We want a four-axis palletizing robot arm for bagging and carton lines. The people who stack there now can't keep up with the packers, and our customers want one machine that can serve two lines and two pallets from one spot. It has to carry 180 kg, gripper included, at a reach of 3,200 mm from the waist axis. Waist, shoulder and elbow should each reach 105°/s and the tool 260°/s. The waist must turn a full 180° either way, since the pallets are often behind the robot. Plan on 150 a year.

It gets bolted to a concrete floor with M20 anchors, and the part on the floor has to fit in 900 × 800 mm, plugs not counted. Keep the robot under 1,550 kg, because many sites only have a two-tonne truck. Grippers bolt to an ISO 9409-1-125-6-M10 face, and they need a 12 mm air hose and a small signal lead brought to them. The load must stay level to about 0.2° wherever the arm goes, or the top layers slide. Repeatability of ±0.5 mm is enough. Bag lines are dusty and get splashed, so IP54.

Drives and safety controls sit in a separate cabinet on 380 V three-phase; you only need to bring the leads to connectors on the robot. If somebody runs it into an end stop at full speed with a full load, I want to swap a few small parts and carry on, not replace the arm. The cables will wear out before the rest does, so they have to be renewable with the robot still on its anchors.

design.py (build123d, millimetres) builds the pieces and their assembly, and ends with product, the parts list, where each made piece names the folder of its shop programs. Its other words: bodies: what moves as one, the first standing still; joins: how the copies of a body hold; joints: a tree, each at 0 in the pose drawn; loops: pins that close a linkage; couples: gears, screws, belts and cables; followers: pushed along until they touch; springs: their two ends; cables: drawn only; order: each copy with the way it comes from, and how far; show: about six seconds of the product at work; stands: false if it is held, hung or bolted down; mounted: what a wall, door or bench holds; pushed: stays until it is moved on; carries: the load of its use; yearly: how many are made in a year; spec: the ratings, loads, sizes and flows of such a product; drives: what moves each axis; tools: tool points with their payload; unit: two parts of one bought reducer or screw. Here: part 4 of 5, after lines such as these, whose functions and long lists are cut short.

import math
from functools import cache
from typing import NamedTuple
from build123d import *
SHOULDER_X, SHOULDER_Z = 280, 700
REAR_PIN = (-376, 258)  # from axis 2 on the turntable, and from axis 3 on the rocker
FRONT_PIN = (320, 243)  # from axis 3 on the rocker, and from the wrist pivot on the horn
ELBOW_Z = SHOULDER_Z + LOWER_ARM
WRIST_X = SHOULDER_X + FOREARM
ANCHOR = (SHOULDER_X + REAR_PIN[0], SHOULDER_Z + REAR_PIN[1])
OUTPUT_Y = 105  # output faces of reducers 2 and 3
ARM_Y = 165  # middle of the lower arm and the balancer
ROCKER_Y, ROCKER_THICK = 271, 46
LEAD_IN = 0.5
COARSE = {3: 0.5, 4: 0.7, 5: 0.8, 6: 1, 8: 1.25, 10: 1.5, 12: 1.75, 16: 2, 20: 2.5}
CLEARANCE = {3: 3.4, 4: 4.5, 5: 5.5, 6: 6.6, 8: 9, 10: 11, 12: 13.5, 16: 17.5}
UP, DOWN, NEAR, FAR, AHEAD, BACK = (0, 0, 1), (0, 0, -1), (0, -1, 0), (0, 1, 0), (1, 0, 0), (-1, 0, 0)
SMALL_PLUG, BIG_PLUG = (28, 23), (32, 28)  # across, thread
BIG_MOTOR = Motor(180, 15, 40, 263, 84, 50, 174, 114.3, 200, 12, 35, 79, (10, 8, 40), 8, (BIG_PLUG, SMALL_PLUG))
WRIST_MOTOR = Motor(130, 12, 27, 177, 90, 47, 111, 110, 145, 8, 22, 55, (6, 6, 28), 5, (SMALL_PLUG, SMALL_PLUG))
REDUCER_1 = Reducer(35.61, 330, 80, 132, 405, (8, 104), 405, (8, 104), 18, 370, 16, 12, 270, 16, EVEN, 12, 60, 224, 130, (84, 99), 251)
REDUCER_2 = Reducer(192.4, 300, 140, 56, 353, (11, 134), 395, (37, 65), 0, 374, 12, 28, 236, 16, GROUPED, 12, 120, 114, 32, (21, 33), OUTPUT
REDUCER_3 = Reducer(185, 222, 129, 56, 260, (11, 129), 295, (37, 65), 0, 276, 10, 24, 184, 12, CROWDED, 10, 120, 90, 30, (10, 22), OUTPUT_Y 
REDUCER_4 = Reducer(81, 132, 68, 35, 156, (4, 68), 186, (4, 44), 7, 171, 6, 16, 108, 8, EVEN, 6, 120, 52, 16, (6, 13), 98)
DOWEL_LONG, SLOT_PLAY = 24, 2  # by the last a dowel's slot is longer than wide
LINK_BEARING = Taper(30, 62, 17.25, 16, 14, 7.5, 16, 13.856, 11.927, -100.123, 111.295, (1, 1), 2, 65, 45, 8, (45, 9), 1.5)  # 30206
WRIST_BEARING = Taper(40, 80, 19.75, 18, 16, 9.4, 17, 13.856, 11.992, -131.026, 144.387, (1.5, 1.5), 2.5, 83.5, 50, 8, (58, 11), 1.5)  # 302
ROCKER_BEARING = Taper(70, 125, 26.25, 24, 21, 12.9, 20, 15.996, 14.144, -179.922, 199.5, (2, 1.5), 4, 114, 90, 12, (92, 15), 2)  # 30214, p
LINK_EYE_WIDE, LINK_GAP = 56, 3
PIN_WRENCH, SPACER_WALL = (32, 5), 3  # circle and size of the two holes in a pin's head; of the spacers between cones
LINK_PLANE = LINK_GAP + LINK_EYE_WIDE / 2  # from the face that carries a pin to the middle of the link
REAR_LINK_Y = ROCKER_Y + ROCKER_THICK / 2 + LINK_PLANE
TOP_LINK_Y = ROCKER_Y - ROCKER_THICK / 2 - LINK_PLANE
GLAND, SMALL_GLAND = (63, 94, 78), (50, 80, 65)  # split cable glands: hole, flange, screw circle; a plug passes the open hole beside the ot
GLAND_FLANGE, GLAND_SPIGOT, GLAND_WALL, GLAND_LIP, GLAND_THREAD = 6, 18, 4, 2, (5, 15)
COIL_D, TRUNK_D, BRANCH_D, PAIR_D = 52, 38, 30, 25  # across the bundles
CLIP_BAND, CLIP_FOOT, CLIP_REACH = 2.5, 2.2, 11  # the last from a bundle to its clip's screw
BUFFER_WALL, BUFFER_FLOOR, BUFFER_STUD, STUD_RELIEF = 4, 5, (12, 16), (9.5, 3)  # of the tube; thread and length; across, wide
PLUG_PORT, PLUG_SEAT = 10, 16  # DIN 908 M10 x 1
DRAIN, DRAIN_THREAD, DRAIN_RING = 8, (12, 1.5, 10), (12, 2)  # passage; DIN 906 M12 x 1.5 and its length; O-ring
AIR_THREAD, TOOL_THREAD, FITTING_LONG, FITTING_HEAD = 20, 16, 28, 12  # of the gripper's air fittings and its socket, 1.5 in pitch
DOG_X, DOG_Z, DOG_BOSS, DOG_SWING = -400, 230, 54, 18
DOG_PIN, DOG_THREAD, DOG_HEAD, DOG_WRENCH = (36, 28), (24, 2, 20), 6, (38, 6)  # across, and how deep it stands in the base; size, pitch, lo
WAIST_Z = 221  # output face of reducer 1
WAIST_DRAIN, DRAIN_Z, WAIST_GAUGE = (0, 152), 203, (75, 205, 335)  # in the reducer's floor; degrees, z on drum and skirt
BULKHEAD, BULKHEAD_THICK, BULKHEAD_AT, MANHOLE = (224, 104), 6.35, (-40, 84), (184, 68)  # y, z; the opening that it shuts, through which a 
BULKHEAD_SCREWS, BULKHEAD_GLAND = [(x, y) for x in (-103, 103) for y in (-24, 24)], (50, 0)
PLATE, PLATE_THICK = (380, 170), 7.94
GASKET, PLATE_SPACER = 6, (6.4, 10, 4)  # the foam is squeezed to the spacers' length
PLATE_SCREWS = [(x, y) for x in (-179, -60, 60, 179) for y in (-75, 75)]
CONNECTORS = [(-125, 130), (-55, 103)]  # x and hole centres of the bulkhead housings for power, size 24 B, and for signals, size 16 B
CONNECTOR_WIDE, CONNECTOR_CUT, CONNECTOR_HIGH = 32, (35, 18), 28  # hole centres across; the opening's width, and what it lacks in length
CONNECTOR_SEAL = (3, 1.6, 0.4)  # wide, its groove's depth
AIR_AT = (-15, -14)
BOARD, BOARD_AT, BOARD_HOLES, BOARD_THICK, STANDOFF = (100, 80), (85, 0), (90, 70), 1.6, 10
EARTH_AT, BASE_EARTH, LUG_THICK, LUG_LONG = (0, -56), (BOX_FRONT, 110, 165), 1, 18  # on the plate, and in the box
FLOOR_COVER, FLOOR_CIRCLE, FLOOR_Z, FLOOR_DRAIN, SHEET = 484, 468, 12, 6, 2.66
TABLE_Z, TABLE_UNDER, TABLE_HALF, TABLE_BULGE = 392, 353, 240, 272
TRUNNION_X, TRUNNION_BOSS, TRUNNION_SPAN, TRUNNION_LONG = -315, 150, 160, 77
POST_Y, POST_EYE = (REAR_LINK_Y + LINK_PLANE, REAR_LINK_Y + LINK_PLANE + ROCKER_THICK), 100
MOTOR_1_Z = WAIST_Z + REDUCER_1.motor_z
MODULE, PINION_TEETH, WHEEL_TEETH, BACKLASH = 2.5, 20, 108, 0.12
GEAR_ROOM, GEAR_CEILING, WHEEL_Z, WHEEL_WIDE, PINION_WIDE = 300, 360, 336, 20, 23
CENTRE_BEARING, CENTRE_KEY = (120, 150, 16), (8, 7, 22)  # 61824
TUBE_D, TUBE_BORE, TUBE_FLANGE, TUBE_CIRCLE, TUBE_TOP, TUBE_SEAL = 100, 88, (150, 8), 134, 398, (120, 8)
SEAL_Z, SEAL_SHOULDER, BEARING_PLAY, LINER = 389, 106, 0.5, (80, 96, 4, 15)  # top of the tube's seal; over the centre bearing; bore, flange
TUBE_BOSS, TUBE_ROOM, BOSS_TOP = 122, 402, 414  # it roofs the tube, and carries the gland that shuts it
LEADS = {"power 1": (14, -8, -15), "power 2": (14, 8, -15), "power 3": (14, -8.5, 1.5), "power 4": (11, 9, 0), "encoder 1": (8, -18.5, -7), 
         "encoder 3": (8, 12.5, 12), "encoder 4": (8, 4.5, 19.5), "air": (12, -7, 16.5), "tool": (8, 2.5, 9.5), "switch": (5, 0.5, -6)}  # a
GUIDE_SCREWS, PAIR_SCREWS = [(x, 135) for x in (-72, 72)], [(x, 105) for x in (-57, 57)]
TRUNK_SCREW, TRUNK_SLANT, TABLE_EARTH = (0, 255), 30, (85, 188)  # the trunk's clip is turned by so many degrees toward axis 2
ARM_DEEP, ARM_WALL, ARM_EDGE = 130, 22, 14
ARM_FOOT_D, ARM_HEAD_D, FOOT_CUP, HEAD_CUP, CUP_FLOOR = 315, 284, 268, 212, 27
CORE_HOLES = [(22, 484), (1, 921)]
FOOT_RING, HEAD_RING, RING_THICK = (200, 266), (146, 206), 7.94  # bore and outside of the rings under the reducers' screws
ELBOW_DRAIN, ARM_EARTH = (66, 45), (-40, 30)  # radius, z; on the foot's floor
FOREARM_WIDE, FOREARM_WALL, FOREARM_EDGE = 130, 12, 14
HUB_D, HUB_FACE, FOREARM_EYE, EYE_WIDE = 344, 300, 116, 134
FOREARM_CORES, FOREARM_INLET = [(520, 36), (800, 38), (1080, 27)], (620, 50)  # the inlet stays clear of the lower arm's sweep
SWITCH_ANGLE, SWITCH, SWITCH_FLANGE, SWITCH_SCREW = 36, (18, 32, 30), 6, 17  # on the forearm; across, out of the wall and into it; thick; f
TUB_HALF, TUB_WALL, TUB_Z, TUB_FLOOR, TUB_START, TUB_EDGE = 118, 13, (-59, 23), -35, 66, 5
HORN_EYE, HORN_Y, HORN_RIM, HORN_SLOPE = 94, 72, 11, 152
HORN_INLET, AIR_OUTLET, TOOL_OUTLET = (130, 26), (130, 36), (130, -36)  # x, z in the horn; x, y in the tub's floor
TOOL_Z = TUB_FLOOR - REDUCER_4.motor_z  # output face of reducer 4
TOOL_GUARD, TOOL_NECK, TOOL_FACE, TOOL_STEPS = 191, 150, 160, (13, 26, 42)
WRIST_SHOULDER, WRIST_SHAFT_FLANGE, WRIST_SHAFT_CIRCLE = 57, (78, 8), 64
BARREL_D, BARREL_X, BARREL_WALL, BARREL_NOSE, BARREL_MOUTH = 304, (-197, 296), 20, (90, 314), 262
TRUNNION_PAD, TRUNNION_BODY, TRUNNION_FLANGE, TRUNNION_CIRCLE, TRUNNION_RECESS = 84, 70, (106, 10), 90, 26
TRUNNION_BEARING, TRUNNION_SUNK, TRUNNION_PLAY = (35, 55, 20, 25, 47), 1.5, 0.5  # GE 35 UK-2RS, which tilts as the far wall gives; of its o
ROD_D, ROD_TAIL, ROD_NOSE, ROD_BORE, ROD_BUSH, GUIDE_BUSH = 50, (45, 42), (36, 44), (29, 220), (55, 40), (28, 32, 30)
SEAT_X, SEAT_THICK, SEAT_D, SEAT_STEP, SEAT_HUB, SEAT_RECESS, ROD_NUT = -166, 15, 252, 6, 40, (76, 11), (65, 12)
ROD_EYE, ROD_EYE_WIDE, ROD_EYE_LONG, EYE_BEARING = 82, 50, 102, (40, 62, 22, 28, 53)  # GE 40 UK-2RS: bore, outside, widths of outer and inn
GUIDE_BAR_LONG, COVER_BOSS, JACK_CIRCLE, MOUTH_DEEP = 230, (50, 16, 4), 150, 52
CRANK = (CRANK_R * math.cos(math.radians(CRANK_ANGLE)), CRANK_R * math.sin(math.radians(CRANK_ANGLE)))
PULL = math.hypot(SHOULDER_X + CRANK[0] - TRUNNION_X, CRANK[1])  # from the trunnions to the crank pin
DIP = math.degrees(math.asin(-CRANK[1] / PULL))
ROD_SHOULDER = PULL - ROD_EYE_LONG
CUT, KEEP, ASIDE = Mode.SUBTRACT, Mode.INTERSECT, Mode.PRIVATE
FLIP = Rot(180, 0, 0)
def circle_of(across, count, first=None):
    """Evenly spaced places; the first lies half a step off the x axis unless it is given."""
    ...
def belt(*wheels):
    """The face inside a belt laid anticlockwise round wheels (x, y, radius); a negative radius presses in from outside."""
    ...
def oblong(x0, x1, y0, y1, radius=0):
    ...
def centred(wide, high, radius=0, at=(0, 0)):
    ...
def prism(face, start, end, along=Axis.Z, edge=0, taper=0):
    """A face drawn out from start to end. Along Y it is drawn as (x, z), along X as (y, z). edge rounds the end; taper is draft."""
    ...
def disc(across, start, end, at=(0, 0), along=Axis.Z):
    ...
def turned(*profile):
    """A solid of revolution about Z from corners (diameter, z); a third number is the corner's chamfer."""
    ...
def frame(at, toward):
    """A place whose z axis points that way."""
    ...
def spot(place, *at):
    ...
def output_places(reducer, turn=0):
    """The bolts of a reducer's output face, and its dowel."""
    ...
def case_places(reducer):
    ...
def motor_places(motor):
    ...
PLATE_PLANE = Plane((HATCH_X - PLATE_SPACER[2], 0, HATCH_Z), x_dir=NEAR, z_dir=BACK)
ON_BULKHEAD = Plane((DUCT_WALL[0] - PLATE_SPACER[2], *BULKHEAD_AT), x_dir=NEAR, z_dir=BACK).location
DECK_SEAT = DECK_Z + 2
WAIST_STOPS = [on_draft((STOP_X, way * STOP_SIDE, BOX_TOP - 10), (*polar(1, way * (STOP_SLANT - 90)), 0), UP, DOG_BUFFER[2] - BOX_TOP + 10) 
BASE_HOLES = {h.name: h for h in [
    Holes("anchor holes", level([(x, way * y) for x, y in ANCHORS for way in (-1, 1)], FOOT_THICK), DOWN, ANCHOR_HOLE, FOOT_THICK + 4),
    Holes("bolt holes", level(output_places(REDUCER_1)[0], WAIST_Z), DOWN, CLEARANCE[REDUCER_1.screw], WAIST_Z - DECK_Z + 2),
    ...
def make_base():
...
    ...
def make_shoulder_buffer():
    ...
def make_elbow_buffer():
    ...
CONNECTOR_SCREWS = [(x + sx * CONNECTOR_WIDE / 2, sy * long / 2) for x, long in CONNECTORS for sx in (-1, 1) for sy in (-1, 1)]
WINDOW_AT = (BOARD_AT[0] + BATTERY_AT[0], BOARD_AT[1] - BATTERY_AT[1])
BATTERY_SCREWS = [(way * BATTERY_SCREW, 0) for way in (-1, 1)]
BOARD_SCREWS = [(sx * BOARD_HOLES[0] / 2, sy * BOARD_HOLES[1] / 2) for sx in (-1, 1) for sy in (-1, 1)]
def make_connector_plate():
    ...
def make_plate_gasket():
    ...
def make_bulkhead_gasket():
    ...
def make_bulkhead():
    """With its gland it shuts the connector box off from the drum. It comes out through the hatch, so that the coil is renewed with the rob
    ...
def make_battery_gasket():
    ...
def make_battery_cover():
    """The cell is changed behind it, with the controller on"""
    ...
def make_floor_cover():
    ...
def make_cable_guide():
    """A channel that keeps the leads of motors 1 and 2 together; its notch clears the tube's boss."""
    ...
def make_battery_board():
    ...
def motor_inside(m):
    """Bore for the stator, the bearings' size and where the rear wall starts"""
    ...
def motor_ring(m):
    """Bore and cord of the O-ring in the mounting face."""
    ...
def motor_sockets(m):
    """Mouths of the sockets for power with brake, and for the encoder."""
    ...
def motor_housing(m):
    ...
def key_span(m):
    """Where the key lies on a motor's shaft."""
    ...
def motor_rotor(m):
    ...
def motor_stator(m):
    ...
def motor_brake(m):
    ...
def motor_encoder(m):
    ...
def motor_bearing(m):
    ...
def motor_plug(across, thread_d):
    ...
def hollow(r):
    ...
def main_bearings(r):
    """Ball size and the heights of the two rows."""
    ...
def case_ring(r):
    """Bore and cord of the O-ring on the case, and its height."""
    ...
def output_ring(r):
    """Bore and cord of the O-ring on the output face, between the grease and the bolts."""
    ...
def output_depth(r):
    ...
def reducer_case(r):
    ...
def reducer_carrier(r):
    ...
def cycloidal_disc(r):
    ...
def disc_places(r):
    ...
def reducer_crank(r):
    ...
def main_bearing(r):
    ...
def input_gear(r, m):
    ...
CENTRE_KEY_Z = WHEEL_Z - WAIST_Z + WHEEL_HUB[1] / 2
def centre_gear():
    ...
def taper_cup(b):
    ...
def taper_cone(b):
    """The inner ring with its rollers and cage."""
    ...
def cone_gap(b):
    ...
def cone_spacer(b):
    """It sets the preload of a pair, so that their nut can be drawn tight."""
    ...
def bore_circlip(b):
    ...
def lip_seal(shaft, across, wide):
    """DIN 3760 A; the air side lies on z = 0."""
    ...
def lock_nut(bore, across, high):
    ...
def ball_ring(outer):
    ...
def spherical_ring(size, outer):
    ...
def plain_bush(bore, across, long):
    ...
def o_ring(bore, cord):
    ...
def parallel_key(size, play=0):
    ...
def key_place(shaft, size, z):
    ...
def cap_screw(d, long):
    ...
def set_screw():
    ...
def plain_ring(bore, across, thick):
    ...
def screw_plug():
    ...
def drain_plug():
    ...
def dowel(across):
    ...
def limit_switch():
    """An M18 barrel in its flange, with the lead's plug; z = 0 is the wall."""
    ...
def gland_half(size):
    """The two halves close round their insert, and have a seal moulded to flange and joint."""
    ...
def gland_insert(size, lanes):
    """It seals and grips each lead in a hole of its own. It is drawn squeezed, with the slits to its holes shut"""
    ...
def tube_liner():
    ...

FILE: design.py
def p_clip(across):
    middle, screw = across / 2 + CLIP_BAND, across / 2 + CLIP_REACH
    with BuildPart() as clip:
        add(disc(2 * middle, -7.5, 7.5, (0, middle), Axis.Y))
        add(prism(oblong(0, screw + 8, -7.5, 7.5), 0, CLIP_FOOT))
        add(disc(across, -8, 8, (0, middle), Axis.Y), mode=CUT)
        add(disc(6.4, -1, 4, (screw, 0)), mode=CUT)
    return clip.part


def fitting(thread_d, bore):
    """An air union or a socket that screws into a wall."""
    with BuildPart() as body:
        with BuildSketch():
            RegularPolygon(thread_d / 2 + 2, 6, major_radius=False)
        extrude(amount=FITTING_HEAD)
        add(turned((0, -FITTING_LONG), (thread_d, -FITTING_LONG, 1), (thread_d, 0), (0, 0)))
        add(disc(bore, -FITTING_LONG, FITTING_HEAD), mode=CUT)
    return body.part


def earth_lug():
    with BuildPart() as lug:
        add(prism(belt((0, 0, 5.5), (-8, 0, 2.5)), 0, LUG_THICK))
        add(disc(6, -LUG_LONG, -7, (0, 3), Axis.X))
        add(disc(4, -LUG_LONG, -9, (0, 3), Axis.X), mode=CUT)
        add(disc(6.4, 0, LUG_THICK), mode=CUT)
    return lug.part


def standoff():
    with BuildPart() as post:
        with BuildSketch():
            RegularPolygon(2.75, 6, major_radius=False)
        extrude(amount=STANDOFF)
        add(disc(3, -4.5, 0))
        add(disc(3, STANDOFF - 7, STANDOFF + 1), mode=CUT)
    return post.part


def connector_seal(centres, play=0):
    wide, long, (band, deep, proud) = CONNECTOR_CUT[0] + 2, centres - CONNECTOR_CUT[1] + 2, CONNECTOR_SEAL
    with BuildPart() as seal:
        with BuildSketch(Plane.XY.offset(-proud)):
            RectangleRounded(wide + 2 * (band + play), long + 2 * (band + play), 4 + band + play)
            RectangleRounded(wide, long, 4, mode=CUT)
        extrude(amount=deep + proud)
    return seal.part


def bulkhead_connector(centres):
    wide, long, high = CONNECTOR_CUT[0], centres - CONNECTOR_CUT[1], CONNECTOR_HIGH
    with BuildPart() as housing:
        add(prism(centred(wide + 10, centres + 10, 4), 0, 4))
        add(prism(centred(wide + 8, long + 6, 5), 4, high, edge=1))
        add(prism(centred(wide - 1, long - 2, 3), -PLATE_THICK - 12, 0))
        add(prism(centred(wide, long, 3), high - 12, high + 1), mode=CUT)
        add(connector_seal(centres, 0.5), mode=CUT)
        with Locations((0, 0, high - 12)), GridLocations(16, 18, 2, int(long // 18)):
            Cylinder(1.5, 9, align=(Align.CENTER, Align.CENTER, Align.MIN))
        with GridLocations(CONNECTOR_WIDE, centres, 2, 2):
            Cylinder(CLEARANCE[4] / 2, 10, mode=CUT)
    return housing.part


# ================================================================ places
def across_arm(x, y, z):
    """The place of a piece that is drawn with z toward the near side."""
    return Pos(x, y, z) * Rot(90, 0, 0)


ON_LOWER_ARM = across_arm(SHOULDER_X, ARM_Y, SHOULDER_Z)
ON_FOREARM = across_arm(SHOULDER_X, 0, ELBOW_Z)
ON_ROCKER = across_arm(SHOULDER_X, ROCKER_Y, ELBOW_Z)
ON_HUB = ON_ROCKER * Pos(0, 0, ROCKER_FAR) * FLIP
ON_WRIST = Pos(WRIST_X, 0, ELBOW_Z)
ON_BARREL = across_arm(TRUNNION_X, ARM_Y, SHOULDER_Z) * Rot(0, 0, -DIP)
ALONG_BARREL = ON_BARREL * LYING
ON_CRANK = ON_BARREL * Pos(PULL, 0, 0)
ON_CRANK_PIN = ON_LOWER_ARM * Pos(*CRANK, CRANK_SEAT)
ON_COVER = ALONG_BARREL * Pos(0, 0, BARREL_X[0])
ON_PLATE = PLATE_PLANE.location
ON_BOARD = ON_PLATE * Pos(*BOARD_AT, -STANDOFF) * FLIP
ON_BATTERY = ON_PLATE * Pos(*WINDOW_AT, PLATE_THICK)
ON_LUGS = [ON_PLATE * Pos(*EARTH_AT) * FLIP, Plane(BASE_EARTH, x_dir=NEAR, z_dir=BACK).location,
           Pos(*TABLE_EARTH, TABLE_Z), ON_LOWER_ARM * Pos(*ARM_EARTH, CUP_SEAT - 2) * Rot(0, 0, 90) * Rot(0, 180, 0)]
CLIP_SCREWS = [Pos(*TRUNK_SCREW, TABLE_Z) * Rot(0, 0, -TRUNK_SLANT), ON_LOWER_ARM * CLIP_SEAT * Pos(TRUNK_D / 2 + CLIP_REACH, 0, 0),  # two for the trunk, two for the pairs
               *[Pos(*at, TABLE_Z + SHEET) * Rot(0, 0, turn) for at, turn in zip(PAIR_SCREWS, (180, 0))]]
CLIPS = [place * Pos(-across / 2 - CLIP_REACH, 0, 0) for place, across in zip(CLIP_SCREWS, (TRUNK_D, TRUNK_D, PAIR_D, PAIR_D))]
GLANDS = [ON_BULKHEAD * Pos(*BULKHEAD_GLAND, BULKHEAD_THICK), Pos(0, 0, BOSS_TOP), ON_LOWER_ARM * ARM_GLAND,  # four large ones, then three small
          *[ON_FOREARM * place for place in FOREARM_GLANDS], ON_WRIST * HORN_GLAND]
GLAND_SIZES = [GLAND] * 4 + [SMALL_GLAND] * 3
GLAND_HALVES = [place * Rot(0, 0, turn) for place in GLANDS for turn in (0, 180)]
ELBOW_STOP_SEATS, ON_SWITCH = [ON_FOREARM * place for place in ELBOW_BUFFERS], ON_FOREARM * ON_SWITCH_SEAT

FITTINGS = [ON_PLATE * Pos(*AIR_AT, PLATE_THICK), *[ON_WRIST * Pos(*at, TUB_FLOOR) for at in (AIR_OUTLET, TOOL_OUTLET)]]
ON_JOURNAL = across_arm(SHOULDER_X, JOURNAL_Y, ELBOW_Z) * FLIP
ON_WRIST_SHAFT = across_arm(WRIST_X, 0, ELBOW_Z) * FLIP
ON_TRUNNIONS = [across_arm(TRUNNION_X, ARM_Y - TRUNNION_SEAT, SHOULDER_Z) * FLIP, across_arm(TRUNNION_X, ARM_Y + TRUNNION_SEAT, SHOULDER_Z)]
PIVOTS = [across_arm(ANCHOR[0], POST_Y[0], ANCHOR[1]),  # z runs from the casting that carries the pin toward the link
          ON_ROCKER * Pos(*REAR_PIN, -ROCKER_THICK / 2) * FLIP,
          ON_ROCKER * Pos(*FRONT_PIN, ROCKER_THICK / 2),
          across_arm(WRIST_X + FRONT_PIN[0], HORN_FACE, ELBOW_Z + FRONT_PIN[1]) * FLIP]
PIVOT_BACKS = [ROCKER_THICK, ROCKER_THICK, ROCKER_THICK, HORN_FACE - HORN_Y]

REDUCERS = [REDUCER_1, REDUCER_2, REDUCER_3, REDUCER_4]
MOTORS = [BIG_MOTOR, BIG_MOTOR, BIG_MOTOR, WRIST_MOTOR]
CASES = [Pos(0, 0, WAIST_Z), across_arm(SHOULDER_X, OUTPUT_Y, SHOULDER_Z), across_arm(SHOULDER_X, OUTPUT_Y, ELBOW_Z), ON_WRIST * Pos(*TOOL_AXIS, TOOL_Z)]
CARRIERS = [CASES[0], CASES[1] * Rot(0, 0, FOOT_TURN), CASES[2], CASES[3]]
FACES = [Pos(*STOOL, MOTOR_1_Z) * Rot(0, 0, -90), *[place * Pos(0, 0, r.motor_z) for place, r in zip(CASES[1:], REDUCERS[1:])]]
ROTORS = [Pos(*STOOL, MOTOR_1_Z) * Rot(0, 0, 180 / PINION_TEETH), *FACES[1:]]
ON_PINION = ROTORS[0] * Pos(0, 0, PINION_Z - MOTOR_1_Z)
CENTRE_BEARINGS = [CASES[0] * Pos(0, 0, REDUCER_1.long - CENTRE_BEARING[2]), Pos(0, 0, GEAR_CEILING)]


def pair(place, b, apart=0):
    """Two tapered bearings, back to back, about a place."""
    return [place * FLIP * Pos(0, 0, b.clip / 2 + apart), place * Pos(0, 0, b.clip / 2 + apart)]


LINK_BEARINGS = [p for pivot in PIVOTS for p in pair(pivot * Pos(0, 0, LINK_PLANE), LINK_BEARING)]
WRIST_BEARINGS = pair(ON_WRIST_SHAFT, WRIST_BEARING, WRIST_CLIP)
ROCKER_BEARINGS = pair(ON_ROCKER * Pos(0, 0, ROCKER_CLIP) * FLIP, ROCKER_BEARING)
TRUNNION_BEARINGS = [ON_BARREL * turn * Pos(0, 0, TRUNNION_MIDDLE) for turn in (Pos(), FLIP)]


def heads(on, places, z, down=False):
    """Places of screws whose heads bear at z; down: the heads look to -z."""
    return [on * Pos(x, y, z) * (FLIP if down else Pos()) for x, y in places]


def in_holes(on, holes, sunk=0):
    """Places at the mouths of holes, or so far down in them, looking out."""
    return [on * frame(Vector(mouth) + Vector(holes.along) * sunk, -Vector(holes.along)) for mouth in holes.mouths]


def case_screws(k):
    return heads(CASES[k], case_places(REDUCERS[k]), REDUCERS[k].flange_z[0] + REDUCERS[k].sunk, True)


def output_screws(k, grip):
    return heads(CARRIERS[k], output_places(REDUCERS[k])[0], -grip, True)


SCREWS = {  # ISO 4762, class 12.9, set with thread-locking sealant: size, length, places
    "Waist case screw": (16, 110, case_screws(0)),
    "Shoulder case screw": (12, 50, case_screws(1)),
    "Elbow case screw": (10, 50, case_screws(2)),
    "Wrist case screw": (6, 45, case_screws(3)),
    "Base screw": (16, 60, output_screws(0, WAIST_Z - DECK_SEAT)),
    "Foot screw": (16, 65, output_screws(1, CUP_FLOOR + RING_THICK)),
    "Head screw": (12, 60, output_screws(2, CUP_FLOOR + RING_THICK)),
    "Flange screw": (8, 35, output_screws(3, TOOL_STEPS[2] - TOOL_SUNK)),
    "Motor screw": (12, 30, [p for face in FACES[:3] for p in heads(face, motor_places(BIG_MOTOR), BIG_MOTOR.flange)]),
    "Wrist motor screw": (8, 25, heads(FACES[3], motor_places(WRIST_MOTOR), WRIST_MOTOR.flange)),
    "Pinion screw": (8, 65, heads(ON_PINION, [(0, 0)], PINION_SUNK[1], True)),
    "Input gear screw": (8, 90, [p for k in (1, 2) for p in heads(CASES[k], [(0, 0)], REDUCERS[k].planets_z[0], True)]),
    "Wrist gear screw": (5, 50, heads(CASES[3], [(0, 0)], REDUCER_4.planets_z[0], True)),
    "Tube screw": (6, 20, in_holes(CASES[0], TUBE_HOLES[0])),
    "Guide screw": (6, 12, heads(Pos(), GUIDE_SCREWS, TABLE_Z + SHEET)),
    "Clip screw": (6, 12, [place * Pos(0, 0, CLIP_FOOT) for place in CLIP_SCREWS]),
    "Gland screw": (GLAND_THREAD[0], 16, [p for place, size in zip(GLANDS, GLAND_SIZES) for p in heads(place, circle_of(size[2], 4), GLAND_FLANGE)]),
    "Bulkhead screw": (6, 20, heads(ON_BULKHEAD, BULKHEAD_SCREWS, BULKHEAD_THICK)),
    "Switch screw": (5, 16, heads(ON_SWITCH, circle_of(2 * SWITCH_SCREW, 2, 0), SWITCH_FLANGE)),
    "Journal screw": (10, 30, in_holes(ON_JOURNAL, JOURNAL_HOLES[1], JOURNAL_HOLES[1].depth)),
    "Hub cap screw": (HUB_THREADS.d, 10, in_holes(ON_HUB, HUB_CAP_HOLES)),
    "Wrist shaft screw": (6, 20, in_holes(ON_WRIST_SHAFT, WRIST_SHAFT_HOLES[0])),
    "Trunnion screw": (8, 25, [p for on in ON_TRUNNIONS for p in in_holes(on, TRUNNION_HOLES[0])]),
    "Crank pin screw": (6, 20, in_holes(ON_CRANK_PIN, CRANK_PIN_HOLES[0])),
    "Cover screw": (8, 25, in_holes(ON_COVER, COVER_HOLES[1], COVER_SUNK)),
    "Guide bar screw": (10, 30, in_holes(ON_COVER, COVER_HOLES[3], COVER_HOLES[3].depth)),
    "Plate screw": (6, 20, heads(ON_PLATE, PLATE_SCREWS, PLATE_THICK)),
    "Battery screw": (6, 16, heads(ON_BATTERY, BATTERY_SCREWS, PLATE_SPACER[2] + SHEET)),
    "Connector screw": (4, 10, heads(ON_PLATE, CONNECTOR_SCREWS, PLATE_THICK + 4)),
    "Earth screw": (6, 8, [lug * Pos(0, 0, LUG_THICK) for lug in ON_LUGS]),
    "Floor screw": (5, 12, heads(Pos(), circle_of(FLOOR_CIRCLE, 6), FLOOR_Z - SHEET, True)),
    "Board screw": (3, 6, heads(ON_BOARD, BOARD_SCREWS, BOARD_THICK)),
}
PORTS = [*in_holes(Pos(), TURNTABLE_HOLES["grease ports"]), *in_holes(ON_LOWER_ARM, LOWER_ARM_HOLES["grease ports"]),
         *in_holes(ON_FOREARM, FOREARM_HOLES["grease ports"]),
         *in_holes(ON_WRIST, WRIST_HOLES["grease port"]), *in_holes(CASES[3], TOOL_HOLES[5]), *in_holes(Pos(), TURNTABLE_HOLES["shoulder ports"]), *in_holes(ON_COVER, COVER_HOLES[5])]
DRAINS = [*in_holes(Pos(), BASE_HOLES["drain thread"], 1), *in_holes(ON_LOWER_ARM, LOWER_ARM_HOLES["drain thread"], 1)]
SMALL_CAPS = [*[pivot * Pos(0, 0, -back) * FLIP for pivot, back in zip(PIVOTS[1:], PIVOT_BACKS[1:])], *[pivot * Pos(0, 0, LINK_GAP + LINK_EYE_WIDE) for pivot in PIVOTS[2:]],
              *heads(ON_LOWER_ARM, CORE_HOLES, ARM_DEEP / 2), *heads(ON_FOREARM, FOREARM_CORES, -FOREARM_WIDE / 2, True)]
PLUGS = [[face * frame(motor_sockets(m)[k], NEAR) for face, m in zip(FACES, MOTORS)] for k in (0, 1)]


# ================================================================ the loom's way
def on(body, *corners, bend=0):
    """Corners of a lead's way that move with a body; bend is their radius, if it isn't the lead's own."""
    return [(body, Vector(corner), bend) for corner in corners]


def reach(place, far):
    return spot(place, 0, 0, far)


def carried(corners, lane):
    """A lead's offset in its bundle, along each straight of the bundle's way."""
    lanes = [Vector(lane)]
    for (_, a, _), (_, b, _), (_, c, _) in zip(corners, corners[1:], corners[2:]):
        mitre = (b - a).normalized() + (c - b).normalized()
        lanes.append(lanes[-1] - mitre * (2 * lanes[-1].dot(mitre) / mitre.dot(mitre)))
    return lanes


def insert_place(k, corners=(), x=AHEAD, y=FAR):
    """The place of the insert in gland k, turned as the bundle arrives."""
    x, y = carried(corners, x)[-1], carried(corners, y)[-1]
    return Plane(reach(GLANDS[k], (GLAND_FLANGE - GLAND_SPIGOT) / 2), x_dir=x, z_dir=x.cross(y)).location


OUTSIDE, INSIDE = ([reach(place, z) for place in GLANDS] for z in (GLAND_FLANGE, -GLAND_SPIGOT))
# Each length that twists or bends runs from gland to gland. The coil lies loose on the floor of the drum, so that 1.2 m of it takes the waist's 180 degrees either way.
COIL_Z, (_, BOX_Y, BOX_Z) = FLOOR_Z + COIL_D / 2 + 1, INSIDE[0]
COIL = [*on("turntable", INSIDE[1]), *on("base", (0, 0, COIL_Z), (0, 141, COIL_Z), (150, 141, COIL_Z), (150, BOX_Y, COIL_Z), (-40, BOX_Y, COIL_Z), (-160, BOX_Y, BOX_Z), INSIDE[0], bend=70)]
COIL_LANES = {name: (x, y) for name, (_, x, y) in LEADS.items()}
# The trunk sweeps round into the lower arm's foot, between two clips, and climbs that arm; then it loops behind the elbow, and into the forearm.
# Over the whole travel its two loops bend on no less than 3.6 diameters, and the wrist's loop on 4.4.
LOOP_BEND = 140  # of the three loops, as drawn
TRUNK_Y, IN_CLIP, FOOT_LOOP, ELBOW_LOOP_AT = 7.5, CLIP_BAND + TRUNK_D / 2, (140, 420, 570), (575, 555, ELBOW_Z + 100)
TRUNK = [*on("turntable", (0, TRUNK_Y, OUTSIDE[1][2]), (0, TRUNK_Y, 500), (0, 180, 500), spot(CLIPS[0], 0, -70, IN_CLIP), bend=60),
         *on("turntable", spot(CLIPS[0], 0, 75, IN_CLIP), FOOT_LOOP, bend=LOOP_BEND), *on("lower arm", spot(CLIPS[1], 0, -95, IN_CLIP), bend=LOOP_BEND),
         *on("lower arm", spot(CLIPS[1], 0, 107, IN_CLIP), reach(GLANDS[2], -84), INSIDE[2], bend=60)]
ELBOW_LOOP = [*on("lower arm", OUTSIDE[2], (ELBOW_LOOP_AT[0], *OUTSIDE[2][1:]), bend=LOOP_BEND),
              *on("forearm", ELBOW_LOOP_AT, (OUTSIDE[3][0], ELBOW_LOOP_AT[1], OUTSIDE[3][2]), OUTSIDE[3], bend=LOOP_BEND)]
TRUNK_LANES = {name: (x, y - TRUNK_Y) for name, (x, y) in COIL_LANES.items() if name[-1] not in "12"}
# Its branch lies in the forearm, and loops round the wrist's pivot; motor 3's leads leave by the belly.
BRANCH_Y, WRIST_LOOP_Y = -12, 295
BRANCH = on("forearm", INSIDE[4], (INSIDE[4][0], BRANCH_Y, INSIDE[4][2]), (INSIDE[3][0] + 150, BRANCH_Y, INSIDE[3][2] - 10), bend=50)
WRIST_LOOP = [*on("forearm", OUTSIDE[4], (OUTSIDE[4][0], WRIST_LOOP_Y, OUTSIDE[4][2]), bend=LOOP_BEND), *on("wrist", (OUTSIDE[6][0], WRIST_LOOP_Y, OUTSIDE[6][2]), OUTSIDE[6], bend=LOOP_BEND)]
BRANCH_LANES = {"power 4": (0, 7), "air": (0, -6.5), "encoder 4": (-10, 0.5), "tool": (10, 0.5)}
MOTOR_LANES = {"power 3": (-5, 0), "encoder 3": (8, 0)}


def copies(piece, places):
    return [place * piece for place in places]


def screws(name):
    size, long, places = SCREWS[name]
    return copies(cap_screw(size, long), places)


def motor_bearings(k):
    return [FACES[k] * Pos(0, 0, z) for z in (4, motor_inside(MOTORS[k])[2])]


def discs(k):
    return copies(cycloidal_disc(REDUCERS[k]), [CARRIERS[k] * place for place in disc_places(REDUCERS[k])])


def cranks(k):
    return copies(reducer_crank(REDUCERS[k]), [CARRIERS[k] * Pos(*at) for at in circle_of(REDUCERS[k].cranks, 3, 0)])


def ball_rows(k):
    return copies(main_bearing(REDUCERS[k]), [CASES[k] * Pos(0, 0, z) for z in main_bearings(REDUCERS[k])[1]])


def case_o_ring(k):
    bore, cord, z = case_ring(REDUCERS[k])
    return CASES[k] * Pos(0, 0, z) * o_ring(bore, cord)


def face_o_ring(place, size):
    return place * Pos(0, 0, 0.3 * size[1]) * o_ring(*size)


def output_dowel(k):
    return CARRIERS[k] * Pos(*output_places(REDUCERS[k])[1][0], -DOWEL_LONG / 2) * dowel(REDUCERS[k].dowel)


def motor_key(k):
    m = MOTORS[k]
    return ROTORS[k] * key_place(m.shaft, m.key, sum(key_span(m)) / 2) * parallel_key(m.key)


if __name__ == "__main__":
    assembly = Compound(children=[
        make_base(),  # Base-1
        make_turntable(),  # Turntable-1
        ON_LOWER_ARM * make_lower_arm(),  # Lower arm-1
        ON_FOREARM * make_forearm(),  # Forearm-1
        ON_ROCKER * make_rocker(),  # Rocker-1
        across_arm(ANCHOR[0], REAR_LINK_Y, ANCHOR[1]) * Rot(0, 0, 90) * make_rear_link(),  # Rear link-1
        across_arm(SHOULDER_X + FRONT_PIN[0], TOP_LINK_Y, ELBOW_Z + FRONT_PIN[1]) * make_top_link(),  # Top link-1
        ON_WRIST * make_wrist_housing(),  # Wrist housing-1
        CASES[3] * make_tool_flange(),  # Tool flange-1
        ON_BARREL * make_balancer_barrel(),  # Balancer barrel-1
        ON_COVER * make_balancer_cover(),  # Balancer cover-1
        ON_COVER * Pos(0, 0, COVER_BOSS[2]) * make_guide_bar(),  # Guide bar-1
        ALONG_BARREL * make_pull_rod(),  # Pull rod-1
        ALONG_BARREL * Pos(0, 0, SEAT_X) * make_spring_seat(),  # Spring seat-1
        ALONG_BARREL * Pos(0, 0, SEAT_X) * make_outer_spring(),  # Outer spring-1
        ALONG_BARREL * Pos(0, 0, SEAT_X + SEAT_STEP) * make_middle_spring(),  # Middle spring-1
        ALONG_BARREL * Pos(0, 0, SEAT_X + 2 * SEAT_STEP) * make_inner_spring(),  # Inner spring-1
        ON_CRANK * make_rod_eye(),  # Rod eye-1
        ON_CRANK_PIN * make_crank_pin(),  # Crank pin-1
        *copies(make_crank_spacer(), [ON_CRANK * turn * Pos(0, 0, EYE_BEARING[3] / 2) for turn in (Pos(), FLIP)]),  # Crank spacer
        *copies(make_trunnion_pin(), ON_TRUNNIONS),  # Trunnion pin
        *copies(make_link_pin(), PIVOTS),  # Link pin
        *copies(make_link_spacer(), PIVOTS),  # Link spacer
        ON_JOURNAL * make_rocker_journal(),  # Rocker journal-1
        ON_ROCKER * Pos(*POST_AT, ROCKER_THICK / 2) * make_stop_post(),  # Stop post-1
        CARRIERS[1] * Pos(0, 0, -CUP_FLOOR - RING_THICK) * make_foot_ring(),  # Foot ring-1
        CARRIERS[2] * Pos(0, 0, -CUP_FLOOR - RING_THICK) * make_head_ring(),  # Head ring-1
        ON_WRIST_SHAFT * make_wrist_shaft(),  # Wrist shaft-1
        ON_WRIST_SHAFT * Pos(0, 0, WRIST_SHOULDER) * make_wrist_sleeve(),  # Wrist sleeve-1
        ON_WRIST_SHAFT * Pos(0, 0, -PIVOT_SPACER_HALF) * make_pivot_spacer(),  # Pivot spacer-1
        *copies(make_small_cap(), SMALL_CAPS),  # Small cap
        PIVOTS[0] * Pos(0, 0, -PIVOT_BACKS[0]) * FLIP * make_small_cap(),  # Post cap-1
        *copies(make_eye_cap(), [pivot * Pos(0, 0, LINK_GAP + LINK_EYE_WIDE) for pivot in PIVOTS[:2]]),  # Eye cap
        *copies(make_wrist_cap(), [ON_WRIST_SHAFT * turn * Pos(0, 0, TUB_HALF) for turn in (FLIP, Pos())]),  # Wrist cap
        ON_HUB * make_hub_cap(),  # Hub cap-1
        *copies(make_trunnion_cap(), [on * Pos(0, 0, -TRUNNION_RECESS) * FLIP for on in ON_TRUNNIONS]),  # Trunnion cap
        ON_PINION * make_pinion(),  # Pinion-1
        Pos(0, 0, WHEEL_Z) * make_centre_wheel(),  # Centre wheel-1
        CASES[0] * make_cable_tube(),  # Cable tube-1
        ON_BULKHEAD * make_bulkhead(),  # Bulkhead-1
        ON_BULKHEAD * Pos(0, 0, -PLATE_SPACER[2]) * make_bulkhead_gasket(),  # Bulkhead gasket-1
        Pos(0, 0, TABLE_Z) * make_cable_guide(),  # Cable guide-1
        Pos(DOG_X, 0, DOG_Z) * make_stop_dog(),  # Stop dog-1
        Pos(DOG_X, 0, DOG_Z) * make_dog_screw(),  # Dog screw-1
        *copies(make_buffer(), WAIST_STOPS),  # Buffer
        *copies(make_shoulder_buffer(), SHOULDER_STOPS),  # Shoulder buffer
        *copies(make_elbow_buffer(), ELBOW_STOP_SEATS),  # Elbow buffer
        Pos(0, 0, FLOOR_Z - SHEET) * make_floor_cover(),  # Floor cover-1
        ON_PLATE * make_connector_plate(),  # Connector plate-1
        ON_PLATE * Pos(0, 0, -PLATE_SPACER[2]) * make_plate_gasket(),  # Plate gasket-1
        ON_BOARD * make_battery_board(),  # Battery board-1
        ON_BATTERY * Pos(0, 0, PLATE_SPACER[2]) * make_battery_cover(),  # Battery cover-1
        ON_BATTERY * Pos(0, 0, PLATE_SPACER[2] - GASKET) * make_battery_gasket(),  # Battery gasket-1

        *copies(motor_housing(BIG_MOTOR), FACES[:3]),  # Motor housing
        *copies(motor_stator(BIG_MOTOR), FACES[:3]),  # Motor stator
        *copies(motor_rotor(BIG_MOTOR), ROTORS[:3]),  # Motor rotor
        *copies(motor_brake(BIG_MOTOR), FACES[:3]),  # Motor brake
        *copies(motor_encoder(BIG_MOTOR), FACES[:3]),  # Motor encoder
        *copies(motor_bearing(BIG_MOTOR), [p for k in range(3) for p in motor_bearings(k)]),  # Motor bearing
        FACES[3] * motor_housing(WRIST_MOTOR),  # Wrist motor housing-1
        FACES[3] * motor_stator(WRIST_MOTOR),  # Wrist motor stator-1
        FACES[3] * motor_rotor(WRIST_MOTOR),  # Wrist motor rotor-1
        FACES[3] * motor_brake(WRIST_MOTOR),  # Wrist motor brake-1
        FACES[3] * motor_encoder(WRIST_MOTOR),  # Wrist motor encoder-1
        *copies(motor_bearing(WRIST_MOTOR), motor_bearings(3)),  # Wrist motor bearing
        *copies(motor_plug(*BIG_PLUG), PLUGS[0][:3]),  # Power plug
        PLUGS[0][3] * motor_plug(*SMALL_PLUG),  # Wrist power plug-1
        *copies(motor_plug(*SMALL_PLUG), PLUGS[1]),  # Encoder plug
        *[motor_key(k) for k in range(3)],  # Motor key
        motor_key(3),  # Wrist motor key-1
        *[face_o_ring(face, motor_ring(BIG_MOTOR)) for face in FACES[:3]],  # Motor O-ring
        face_o_ring(FACES[3], motor_ring(WRIST_MOTOR)),  # Wrist motor O-ring-1
        CASES[0] * reducer_case(REDUCER_1),  # Waist reducer case-1
        CARRIERS[0] * reducer_carrier(REDUCER_1),  # Waist reducer carrier-1
        *discs(0),  # Waist cycloidal disc
        *cranks(0),  # Waist crank
        *ball_rows(0),  # Waist main bearing
        case_o_ring(0),  # Waist case O-ring-1
        face_o_ring(CASES[0], output_ring(REDUCER_1)),  # Waist output O-ring-1
        face_o_ring(CASES[0] * Pos(*WAIST_DRAIN), DRAIN_RING),  # Drain O-ring-1
        output_dowel(0),  # Waist dowel-1
        CASES[1] * reducer_case(REDUCER_2),  # Shoulder reducer case-1
        CARRIERS[1] * reducer_carrier(REDUCER_2),  # Shoulder reducer carrier-1
        *discs(1),  # Shoulder cycloidal disc
        *cranks(1),  # Shoulder crank
        *ball_rows(1),  # Shoulder main bearing
        case_o_ring(1),  # Shoulder case O-ring-1
        face_o_ring(CASES[1], output_ring(REDUCER_2)),  # Shoulder output O-ring-1
        output_dowel(1),  # Shoulder dowel-1
        CASES[2] * reducer_case(REDUCER_3),  # Elbow reducer case-1
        CARRIERS[2] * reducer_carrier(REDUCER_3),  # Elbow reducer carrier-1
        *discs(2),  # Elbow cycloidal disc
        *cranks(2),  # Elbow crank
        *ball_rows(2),  # Elbow main bearing
        case_o_ring(2),  # Elbow case O-ring-1
        face_o_ring(CASES[2], output_ring(REDUCER_3)),  # Elbow output O-ring-1
        output_dowel(2),  # Elbow dowel-1
        CASES[3] * reducer_case(REDUCER_4),  # Wrist reducer case-1
        CARRIERS[3] * reducer_carrier(REDUCER_4),  # Wrist reducer carrier-1
        *discs(3),  # Wrist cycloidal disc
        *cranks(3),  # Wrist crank
        *ball_rows(3),  # Wrist main bearing
        case_o_ring(3),  # Wrist case O-ring-1
        face_o_ring(CASES[3], output_ring(REDUCER_4)),  # Wrist output O-ring-1
        output_dowel(3),  # Wrist dowel-1
        CASES[0] * centre_gear(),  # Waist input gear-1
        CASES[1] * input_gear(REDUCER_2, BIG_MOTOR),  # Shoulder input gear-1
        CASES[2] * input_gear(REDUCER_3, BIG_MOTOR),  # Elbow input gear-1
        CASES[3] * input_gear(REDUCER_4, WRIST_MOTOR),  # Wrist input gear-1
        CASES[0] * key_place(CENTRE_BEARING[0], CENTRE_KEY, CENTRE_KEY_Z) * parallel_key(CENTRE_KEY),  # Wheel key-1
        CENTRE_BEARINGS[0] * ball_ring(True),  # Waist gear bearing outer ring-1
        CENTRE_BEARINGS[0] * ball_ring(False),  # Waist gear bearing inner ring-1
        CENTRE_BEARINGS[1] * ball_ring(True),  # Centre bearing outer ring-1
        CENTRE_BEARINGS[1] * ball_ring(False),  # Centre bearing inner ring-1
        Pos(0, 0, SEAL_Z) * FLIP * lip_seal(TUBE_D, *TUBE_SEAL),  # Tube seal-1
        CASES[0] * Pos(0, 0, -TUBE_FLANGE[1]) * FLIP * tube_liner(),  # Tube liner-1
        *copies(taper_cup(LINK_BEARING), LINK_BEARINGS),  # Link bearing cup
        *copies(taper_cone(LINK_BEARING), LINK_BEARINGS),  # Link bearing cone
        *copies(cone_spacer(LINK_BEARING), [pivot * Pos(0, 0, LINK_PLANE) for pivot in PIVOTS]),  # Link cone spacer
        *copies(bore_circlip(LINK_BEARING), [*[pivot * Pos(0, 0, LINK_PLANE) for pivot in PIVOTS], ON_CRANK * Pos(0, 0, EYE_CLIP)]),  # Link circlip
        *copies(lip_seal(LINK_BEARING.land, LINK_BEARING.outer, LINK_BEARING.seal), [pivot * Pos(0, 0, LINK_GAP + LEAD_IN) for pivot in PIVOTS]),  # Link seal
        *copies(lock_nut(LINK_BEARING.bore, *LINK_BEARING.nut), [pivot * Pos(0, 0, PIN_NUT) for pivot in PIVOTS]),  # Link nut
        *copies(taper_cup(WRIST_BEARING), WRIST_BEARINGS),  # Pivot bearing cup
        *copies(taper_cone(WRIST_BEARING), WRIST_BEARINGS),  # Pivot bearing cone
        *copies(bore_circlip(WRIST_BEARING), [ON_WRIST_SHAFT * Pos(0, 0, way * WRIST_CLIP) for way in (-1, 1)]),  # Pivot circlip
        *copies(lip_seal(WRIST_BEARING.land, WRIST_BEARING.outer, WRIST_BEARING.seal), [ON_WRIST_SHAFT * turn * Pos(0, 0, LEAD_IN - EYE_WIDE / 2) for turn in (Pos(), FLIP)]),  # Pivot seal
        ON_WRIST_SHAFT * Pos(0, 0, WRIST_NUT) * lock_nut(WRIST_BEARING.bore, *WRIST_BEARING.nut),  # Pivot nut-1
        *copies(taper_cup(ROCKER_BEARING), ROCKER_BEARINGS),  # Rocker bearing cup
        *copies(taper_cone(ROCKER_BEARING), ROCKER_BEARINGS),  # Rocker bearing cone
        ON_ROCKER * Pos(0, 0, ROCKER_CLIP) * cone_spacer(ROCKER_BEARING),  # Rocker cone spacer-1
        ON_ROCKER * Pos(0, 0, ROCKER_THICK / 2 - LEAD_IN) * FLIP * lip_seal(ROCKER_BEARING.land, ROCKER_BEARING.outer, ROCKER_BEARING.seal),  # Rocker seal-1
        ON_JOURNAL * Pos(0, 0, JOURNAL_NUT) * lock_nut(ROCKER_BEARING.bore, *ROCKER_BEARING.nut),  # Rocker nut-1
        *copies(spherical_ring(TRUNNION_BEARING, True), TRUNNION_BEARINGS),  # Trunnion bearing outer ring
        *copies(spherical_ring(TRUNNION_BEARING, False), TRUNNION_BEARINGS),  # Trunnion bearing inner ring
        ON_CRANK * spherical_ring(EYE_BEARING, True),  # Eye bearing outer ring-1
        ON_CRANK * spherical_ring(EYE_BEARING, False),  # Eye bearing inner ring-1
        in_holes(ON_CRANK, EYE_LOCK, (ROD_EYE_WIDE - ROD_NOSE[0]) / 2 - 6)[0] * set_screw(),  # Eye set screw-1
        ALONG_BARREL * Pos(0, 0, BARREL_NOSE[1] - ROD_BUSH[1]) * plain_bush(ROD_D, *ROD_BUSH),  # Rod bush-1
        ALONG_BARREL * Pos(0, 0, ROD_START) * plain_bush(*GUIDE_BUSH),  # Guide bush-1
        ALONG_BARREL * Pos(0, 0, SEAT_X + SEAT_RECESS[1]) * FLIP * lock_nut(ROD_TAIL[0], *ROD_NUT),  # Rod nut-1
        ON_SWITCH * limit_switch(),  # Limit switch-1
        *copies(screw_plug(), PORTS),  # Grease plug
        *copies(drain_plug(), DRAINS),  # Drain plug
        *copies(gland_half(GLAND), GLAND_HALVES[:8]),  # Gland half
        *copies(gland_half(SMALL_GLAND), GLAND_HALVES[8:]),  # Small gland half
        *copies(gland_insert(GLAND, COIL_LANES), [insert_place(0, COIL), insert_place(1)]),  # Coil insert
        *copies(gland_insert(GLAND, TRUNK_LANES), [insert_place(2, TRUNK), insert_place(3, TRUNK + ELBOW_LOOP)]),  # Trunk insert
        *copies(gland_insert(SMALL_GLAND, BRANCH_LANES), [insert_place(4, y=UP), insert_place(6, WRIST_LOOP, y=UP)]),  # Branch insert
        insert_place(5, x=Plane(GLANDS[5]).x_dir, y=Plane(GLANDS[5]).y_dir) * gland_insert(SMALL_GLAND, MOTOR_LANES),  # Motor insert-1
        *copies(p_clip(TRUNK_D), CLIPS[:2]),  # Cable clip
        *copies(p_clip(PAIR_D), CLIPS[2:]),  # Pair clip
        ON_PLATE * Pos(CONNECTORS[0][0], 0, PLATE_THICK) * bulkhead_connector(CONNECTORS[0][1]),  # Power connector-1
        ON_PLATE * Pos(CONNECTORS[1][0], 0, PLATE_THICK) * bulkhead_connector(CONNECTORS[1][1]),  # Signal connector-1
        ON_PLATE * Pos(CONNECTORS[0][0], 0, PLATE_THICK) * connector_seal(CONNECTORS[0][1]),  # Power connector seal-1
        ON_PLATE * Pos(CONNECTORS[1][0], 0, PLATE_THICK) * connector_seal(CONNECTORS[1][1]),  # Signal connector seal-1
        *copies(fitting(AIR_THREAD, LEADS["air"][0]), FITTINGS[:2]),  # Air union
        FITTINGS[2] * fitting(TOOL_THREAD, LEADS["tool"][0]),  # Tool socket-1
        *copies(earth_lug(), ON_LUGS),  # Earth lug
        *copies(plain_ring(*PLATE_SPACER), heads(ON_PLATE, PLATE_SCREWS, -PLATE_SPACER[2]) + heads(ON_BATTERY, BATTERY_SCREWS, 0) + heads(ON_BULKHEAD, BULKHEAD_SCREWS, -PLATE_SPACER[2])),  # Plate spacer
        *copies(standoff(), heads(ON_BOARD, BOARD_SCREWS, -STANDOFF)),  # Standoff
        *screws("Waist case screw"),  # Waist case screw
        *screws("Shoulder case screw"),  # Shoulder case screw
        *screws("Elbow case screw"),  # Elbow case screw
        *screws("Wrist case screw"),  # Wrist case screw
        *screws("Base screw"),  # Base screw
        *screws("Foot screw"),  # Foot screw
        *screws("Head screw"),  # Head screw
        *screws("Flange screw"),  # Flange screw
        *screws("Motor screw"),  # Motor screw
        *screws("Wrist motor screw"),  # Wrist motor screw
        *screws("Pinion screw"),  # Pinion screw
        *screws("Input gear screw"),  # Input gear screw
        *screws("Wrist gear screw"),  # Wrist gear screw
        *screws("Tube screw"),  # Tube screw
        *screws("Guide screw"),  # Guide screw
        *screws("Clip screw"),  # Clip screw
        *screws("Gland screw"),  # Gland screw
        *screws("Bulkhead screw"),  # Bulkhead screw
        *screws("Switch screw"),  # Switch screw
        *screws("Journal screw"),  # Journal screw
        *screws("Hub cap screw"),  # Hub cap screw
        *screws("Wrist shaft screw"),  # Wrist shaft screw
        *screws("Trunnion screw"),  # Trunnion screw
        *screws("Crank pin screw"),  # Crank pin screw
        *screws("Cover screw"),  # Cover screw
        *screws("Guide bar screw"),  # Guide bar screw
        *screws("Plate screw"),  # Plate screw
        *screws("Battery screw"),  # Battery screw
        *screws("Connector screw"),  # Connector screw
        *screws("Earth screw"),  # Earth screw
        *screws("Floor screw"),  # Floor screw
        *screws("Board screw"),  # Board screw
    ])


# ================================================================ product
AXES = ["Waist", "Shoulder", "Elbow", "Wrist"]
RED, GREY, DARK = "#b01116 paint", "#b4b6b8 paint", "#4c4d4f paint"
IRON, TURNING = "ductile iron", "aluminium 6061-T6"
LIGHT = "aluminium A356"  # ordered from the foundry in temper T6: solution-treated, quenched and aged before it is machined
STEEL, ALLOY, CASE_STEEL, WEAR_PLATE = "steel C45", "alloy steel 42CrMo4", "case-hardening steel 16MnCr5", "wear steel 450 HB"
MILD, SOFT = "mild steel S235", "aluminium 1050-H14"


def named(piece, *numbers):
    return [f"{piece}-{n}" for n in numbers or (1,)]


def every(screw):
    return named(screw, *range(1, len(SCREWS[screw][2]) + 1))


def ones(*pieces):
    return [piece + "-1" for piece in pieces]


def thread(d, pitch, start, end, male=False):
    return {"male": male, "d": d, "pitch": pitch, "from": list(start), "to": list(end)}


def axial(d, pitch, start, end, male=False, at=(0, 0)):
    return thread(d, pitch, (*at, start), (*at, end), male)


def made(name, material, finish, **more):
    return {name: {"folder": name.lower().replace(" ", "_"), "material": material, "finish": finish, **more}}


def bought(name, sold_as, grams, finish="ground steel", material="bearing steel 100Cr6", **more):
    return {name: {"bought": sold_as, "grams": grams, "finish": finish, "material": material, **more}}


def rubber(name, sold_as, grams, **more):
    return bought(name, sold_as, grams, "black rubber", "rubber NBR", **more)


def motor_pieces(name, m, sold_as, grams):
    sockets = [thread(d, 1, mouth, (mouth[0], mouth[1] + 14, mouth[2])) for mouth, (_, d) in zip(motor_sockets(m), m.plugs)]
    return {**bought(name + " housing", sold_as, grams[0], DARK, "aluminium A380", threads=sockets),
            **bought(name + " stator", sold_as, grams[1], "copper", "electrical steel M270-35A"),
            **bought(name + " rotor", sold_as, grams[2], material=STEEL, threads=[axial(m.end_screw, COARSE[m.end_screw], -m.shaft_long, 20 - m.shaft_long)]),
            **bought(name + " brake", sold_as, grams[3], "blackened steel", "mild steel S235"),
            **bought(name + " encoder", sold_as, grams[4], "black plastic", "PBT-GF30"),
            **bought(name + " bearing", sold_as, grams[5]),
            **bought(name + " key", "parallel key DIN6885 A {} x {} x {}".format(*m.key), round(math.prod(m.key) * 0.0075), material=STEEL),
            name + " O-ring": {"bought": "ORING {}x{}".format(*motor_ring(m))}}


def reducer_pieces(name, r, size, grams, finish):
    sold_as = f"cycloidal reducer, {size}, ratio {r.ratio}"
    threads = [axial(r.screw, COARSE[r.screw], 0, output_depth(r), at=at) for at in output_places(r)[0]] + [axial(6, 1, 0, 14, at=at) for at in circle_of(TUBE_CIRCLE, 4) if hollow(r)]
    return {**bought(name + " reducer case", sold_as, grams[0], finish, ALLOY), **bought(name + " reducer carrier", sold_as, grams[1], "blackened steel", ALLOY, threads=threads),
            **bought(name + " cycloidal disc", sold_as, grams[2]), **bought(name + " crank", sold_as, grams[3]), **bought(name + " main bearing", sold_as, grams[4]),
            **bought(name + " input gear", sold_as, grams[5], material=CASE_STEEL),
            name + " case O-ring": {"bought": "ORING {}x{}".format(*case_ring(r))}, name + " output O-ring": {"bought": "ORING {}x{}".format(*output_ring(r))},
            name + " dowel": {"bought": f"ISO2338 {r.dowel}x{DOWEL_LONG}"},
            **(bought(name + " gear bearing outer ring", sold_as, 280) | bought(name + " gear bearing inner ring", sold_as, 330) if hollow(r) else {})}


def connector_pieces(name, size, grams):
    sold_as = "keyed bulkhead connector with gasket, " + size
    return bought(name, sold_as, grams, "grey paint", "aluminium A380") | rubber(name + " seal", sold_as, 2)


def gland_pieces(half, size, grams, inserts):
    sold_as = f"split flange cable gland for a {size[0]} hole, IP65, with a slit multi-hole insert"
    return bought(half, sold_as, grams[0], "black plastic", "PBT-GF30") | {name: piece for insert in inserts for name, piece in rubber(insert, sold_as, grams[1]).items()}


def taper_pieces(name, b, size, grams):
    sold_as = f"taper roller bearing {size}, {b.bore} x {b.outer} x {b.wide}"
    return {**bought(name + " bearing cup", sold_as, grams[0]), **bought(name + " bearing cone", sold_as, grams[1]),
            **(bought(name + " circlip", f"bore circlip DIN 472 {b.outer} x {b.clip}", grams[2], "blackened steel", "spring steel", flexible=True) if grams[2] else {}),
            **rubber(name + " seal", f"rotary shaft seal {b.land} x {b.outer} x {b.seal}, type A, nbr", grams[3]),
            **bought(name + " nut", f"prevailing-torque bearing lock nut with a spring ring, M{b.bore} x {b.pitch}", grams[4], "blackened steel", STEEL, threads=[axial(b.bore, b.pitch, 0, b.nut[1])])}


STUD = [axial(BUFFER_STUD[0], COARSE[BUFFER_STUD[0]], -BUFFER_STUD[1], -STUD_RELIEF[1], True)]
PIECES = {
    **made("Base", IRON, RED), **made("Turntable", IRON, GREY), **made("Lower arm", LIGHT, RED), **made("Forearm", LIGHT, RED),
    **made("Rocker", IRON, RED), **made("Rear link", IRON, RED), **made("Top link", LIGHT, RED), **made("Wrist housing", LIGHT, RED),
    **made("Tool flange", ALLOY, DARK), **made("Balancer barrel", IRON, DARK), **made("Balancer cover", STEEL, DARK),
    **made("Guide bar", STEEL, "ground steel"), **made("Pull rod", STEEL, "chrome", threads=[axial(ROD_NOSE[0], 2, ROD_END, ROD_SHOULDER + ROD_RELIEF[1], True)]),
    **made("Spring seat", STEEL, "blackened steel"), **made("Rod eye", ALLOY, "blackened steel", threads=[thread(ROD_NOSE[0], 2, EYE_THREAD.mouths[0], (EYE_THREAD.depth - ROD_EYE_LONG, 0, 0))]),
    **made("Outer spring", "spring steel", "blackened steel"), **made("Middle spring", "spring steel", "blackened steel"), **made("Inner spring", "spring steel", "blackened steel"),
    **made("Crank pin", ALLOY, "blackened steel"), **made("Crank spacer", STEEL, "blackened steel"), **made("Trunnion pin", ALLOY, "blackened steel"),
    **made("Link pin", ALLOY, "blackened steel"), **made("Link spacer", STEEL, "blackened steel"), **made("Rocker journal", ALLOY, "blackened steel"),
    **made("Wrist shaft", ALLOY, "blackened steel"), **made("Wrist sleeve", STEEL, "blackened steel"), **made("Pivot spacer", STEEL, "blackened steel"),
    **made("Stop post", STEEL, RED), **made("Foot ring", WEAR_PLATE, "blackened steel"), **made("Head ring", WEAR_PLATE, "blackened steel"),
    **made("Small cap", TURNING, RED), **made("Post cap", TURNING, GREY, folder="small_cap"), **made("Eye cap", TURNING, RED), **made("Wrist cap", TURNING, RED),
    **made("Hub cap", TURNING, RED), **made("Trunnion cap", TURNING, GREY),
    **made("Pinion", CASE_STEEL, "ground steel"), **made("Centre wheel", CASE_STEEL, "ground steel"),
    **made("Cable tube", STEEL, "blackened steel"), **made("Cable guide", "steel DC01", GREY), **made("Stop dog", ALLOY, RED),
    **made("Dog screw", ALLOY, RED, threads=[axial(*DOG_THREAD[:2], DOG_END, -DOG_PIN[1] - 2 * DOG_THREAD[1], True)]),
    **made("Buffer", MILD, RED, threads=STUD), **made("Shoulder buffer", SOFT, "aluminium", threads=STUD), **made("Elbow buffer", SOFT, RED, threads=STUD),
    **made("Connector plate", "mild steel S235", "zinc steel"), **made("Floor cover", "steel DC01", "zinc steel"), **made("Plate gasket", "foam", "black foam"), **made("Battery board", "FR4", "green"),
    **made("Battery cover", "steel DC01", "zinc steel"), **made("Battery gasket", "foam", "black foam"), **made("Bulkhead", MILD, "zinc steel"), **made("Bulkhead gasket", "foam", "black foam"),
    **motor_pieces("Motor", BIG_MOTOR, "AC servo motor, 180 frame, 400 V, 7.3 kW, 35 N m at 2000 rpm, with 24 V brake of 72 N m, absolute encoder and PTC thermal protector", (7500, 11800, 7800, 4000, 160, 370)),
    **motor_pieces("Wrist motor", WRIST_MOTOR, "AC servo motor, 130 frame, 400 V, 3 kW, 9.5 N m at 3000 rpm, with 24 V brake of 12 N m, absolute encoder and PTC thermal protector", (2900, 3300, 2140, 1200, 160, 150)),
    **bought("Power plug", "keyed M28 power plug, 4 poles 630 V 60 A and 2 brake poles", 160, DARK, "zinc", threads=[axial(BIG_PLUG[1], 1, 0, -10, True)]),
    **bought("Wrist power plug", "keyed M23 power plug, 8 poles, 630 V 30 A", 120, DARK, "zinc", threads=[axial(SMALL_PLUG[1], 1, 0, -10, True)]),
    **bought("Encoder plug", "keyed M23 signal plug, 12 poles", 100, DARK, "zinc", threads=[axial(SMALL_PLUG[1], 1, 0, -10, True)]),
    **reducer_pieces("Waist", REDUCER_1, "hollow, size 320 C, 3136 N m", (28700, 27600, 6500, 1150, 1100, 2400), RED),
    **reducer_pieces("Shoulder", REDUCER_2, "size 700 N, 7000 N m, main bearing for 15 kN m and 46 kN", (31000, 40000, 9500, 1100, 800, 1100), "blackened steel"),
    **reducer_pieces("Elbow", REDUCER_3, "size 380 N, 3724 N m", (13500, 17500, 4800, 540, 330, 1000), "blackened steel"),
    **reducer_pieces("Wrist", REDUCER_4, "size 60 N, 600 N m", (4000, 3000, 800, 100, 70, 200), RED),
    **taper_pieces("Link", LINK_BEARING, 30206, (76, 154, 12, 25, 50)), **taper_pieces("Pivot", WRIST_BEARING, 30208, (139, 281, 22, 45, 100)),
    **taper_pieces("Rocker", ROCKER_BEARING, 30214, (412, 838, 0, 120, 280)),
    **bought("Wheel key", "parallel key DIN6885 A {} x {} x {}".format(*CENTRE_KEY), 9, material=STEEL),
    **bought("Centre bearing outer ring", "deep groove ball bearing 61824 C3, 120 x 150 x 16", 280), **bought("Centre bearing inner ring", "deep groove ball bearing 61824 C3, 120 x 150 x 16", 330),
    **bought("Trunnion bearing outer ring", "maintenance-free spherical plain bearing GE 35 UK-2RS, 35 x 55 x 25", 120), **bought("Trunnion bearing inner ring", "maintenance-free spherical plain bearing GE 35 UK-2RS, 35 x 55 x 25", 110),
    **bought("Eye bearing outer ring", "maintenance-free spherical plain bearing GE 40 UK-2RS, 40 x 62 x 28", 160), **bought("Eye bearing inner ring", "maintenance-free spherical plain bearing GE 40 UK-2RS, 40 x 62 x 28", 160),
    **rubber("Tube seal", f"rotary shaft seal {TUBE_D} x {TUBE_SEAL[0]} x {TUBE_SEAL[1]}, type A, nbr", 65),
    **bought("Tube liner", f"flanged plastic bush {LINER[0]} x {TUBE_BORE} x {LINER[3]}", 27, "black plastic", "acetal (POM)"),
    **{name: piece for pivot, b, grams in (("Link", LINK_BEARING, 11), ("Rocker", ROCKER_BEARING, 45))
       for name, piece in bought(pivot + " cone spacer", f"spacer ring {b.bore} x {b.bore + 2 * SPACER_WALL} x {cone_gap(b)}, ground to match its pair of bearings", grams).items()},
    "Drain O-ring": {"bought": "ORING {}x{}".format(*DRAIN_RING)},
    **bought("Rod bush", "wrapped composite bush 50 x 55 x 40", 125, "bronze", "phosphor bronze"), **bought("Guide bush", "wrapped composite bush 28 x 32 x 30", 45, "bronze", "phosphor bronze"),
    **bought("Rod nut", "prevailing-torque bearing lock nut with a spring ring, M45 x 1.5", 140, "blackened steel", STEEL, threads=[axial(ROD_TAIL[0], 1.5, 0, ROD_NUT[1])]),
    **bought("Limit switch", "inductive safety switch, M18 in a sealed two-hole flange, 24 V, two outputs, 8 mm, with its M12 plug", 150, "nickel", "brass C360"),
    **bought("Drain plug", "taper screw plug DIN906 M12x1.5", 7, "zinc steel", "mild steel S235", threads=[axial(*DRAIN_THREAD[:2], 0, -DRAIN_THREAD[2], True)]),
    **bought("Grease plug", "screw plug DIN908 M10x1 with a moulded-in seal", 7, "zinc steel", "mild steel S235", threads=[axial(PLUG_PORT, 1, 0, -8, True)]),
    **gland_pieces("Gland half", GLAND, (30, 38), ("Coil insert", "Trunk insert")), **gland_pieces("Small gland half", SMALL_GLAND, (23, 26), ("Branch insert", "Motor insert")),
    **{name: piece for clip, d in (("Cable clip", TRUNK_D), ("Pair clip", PAIR_D))
       for name, piece in bought(clip, f"P-clip {d} mm, rubber-lined steel, M6", round(0.6 * d), "zinc steel", "steel DC01").items()},
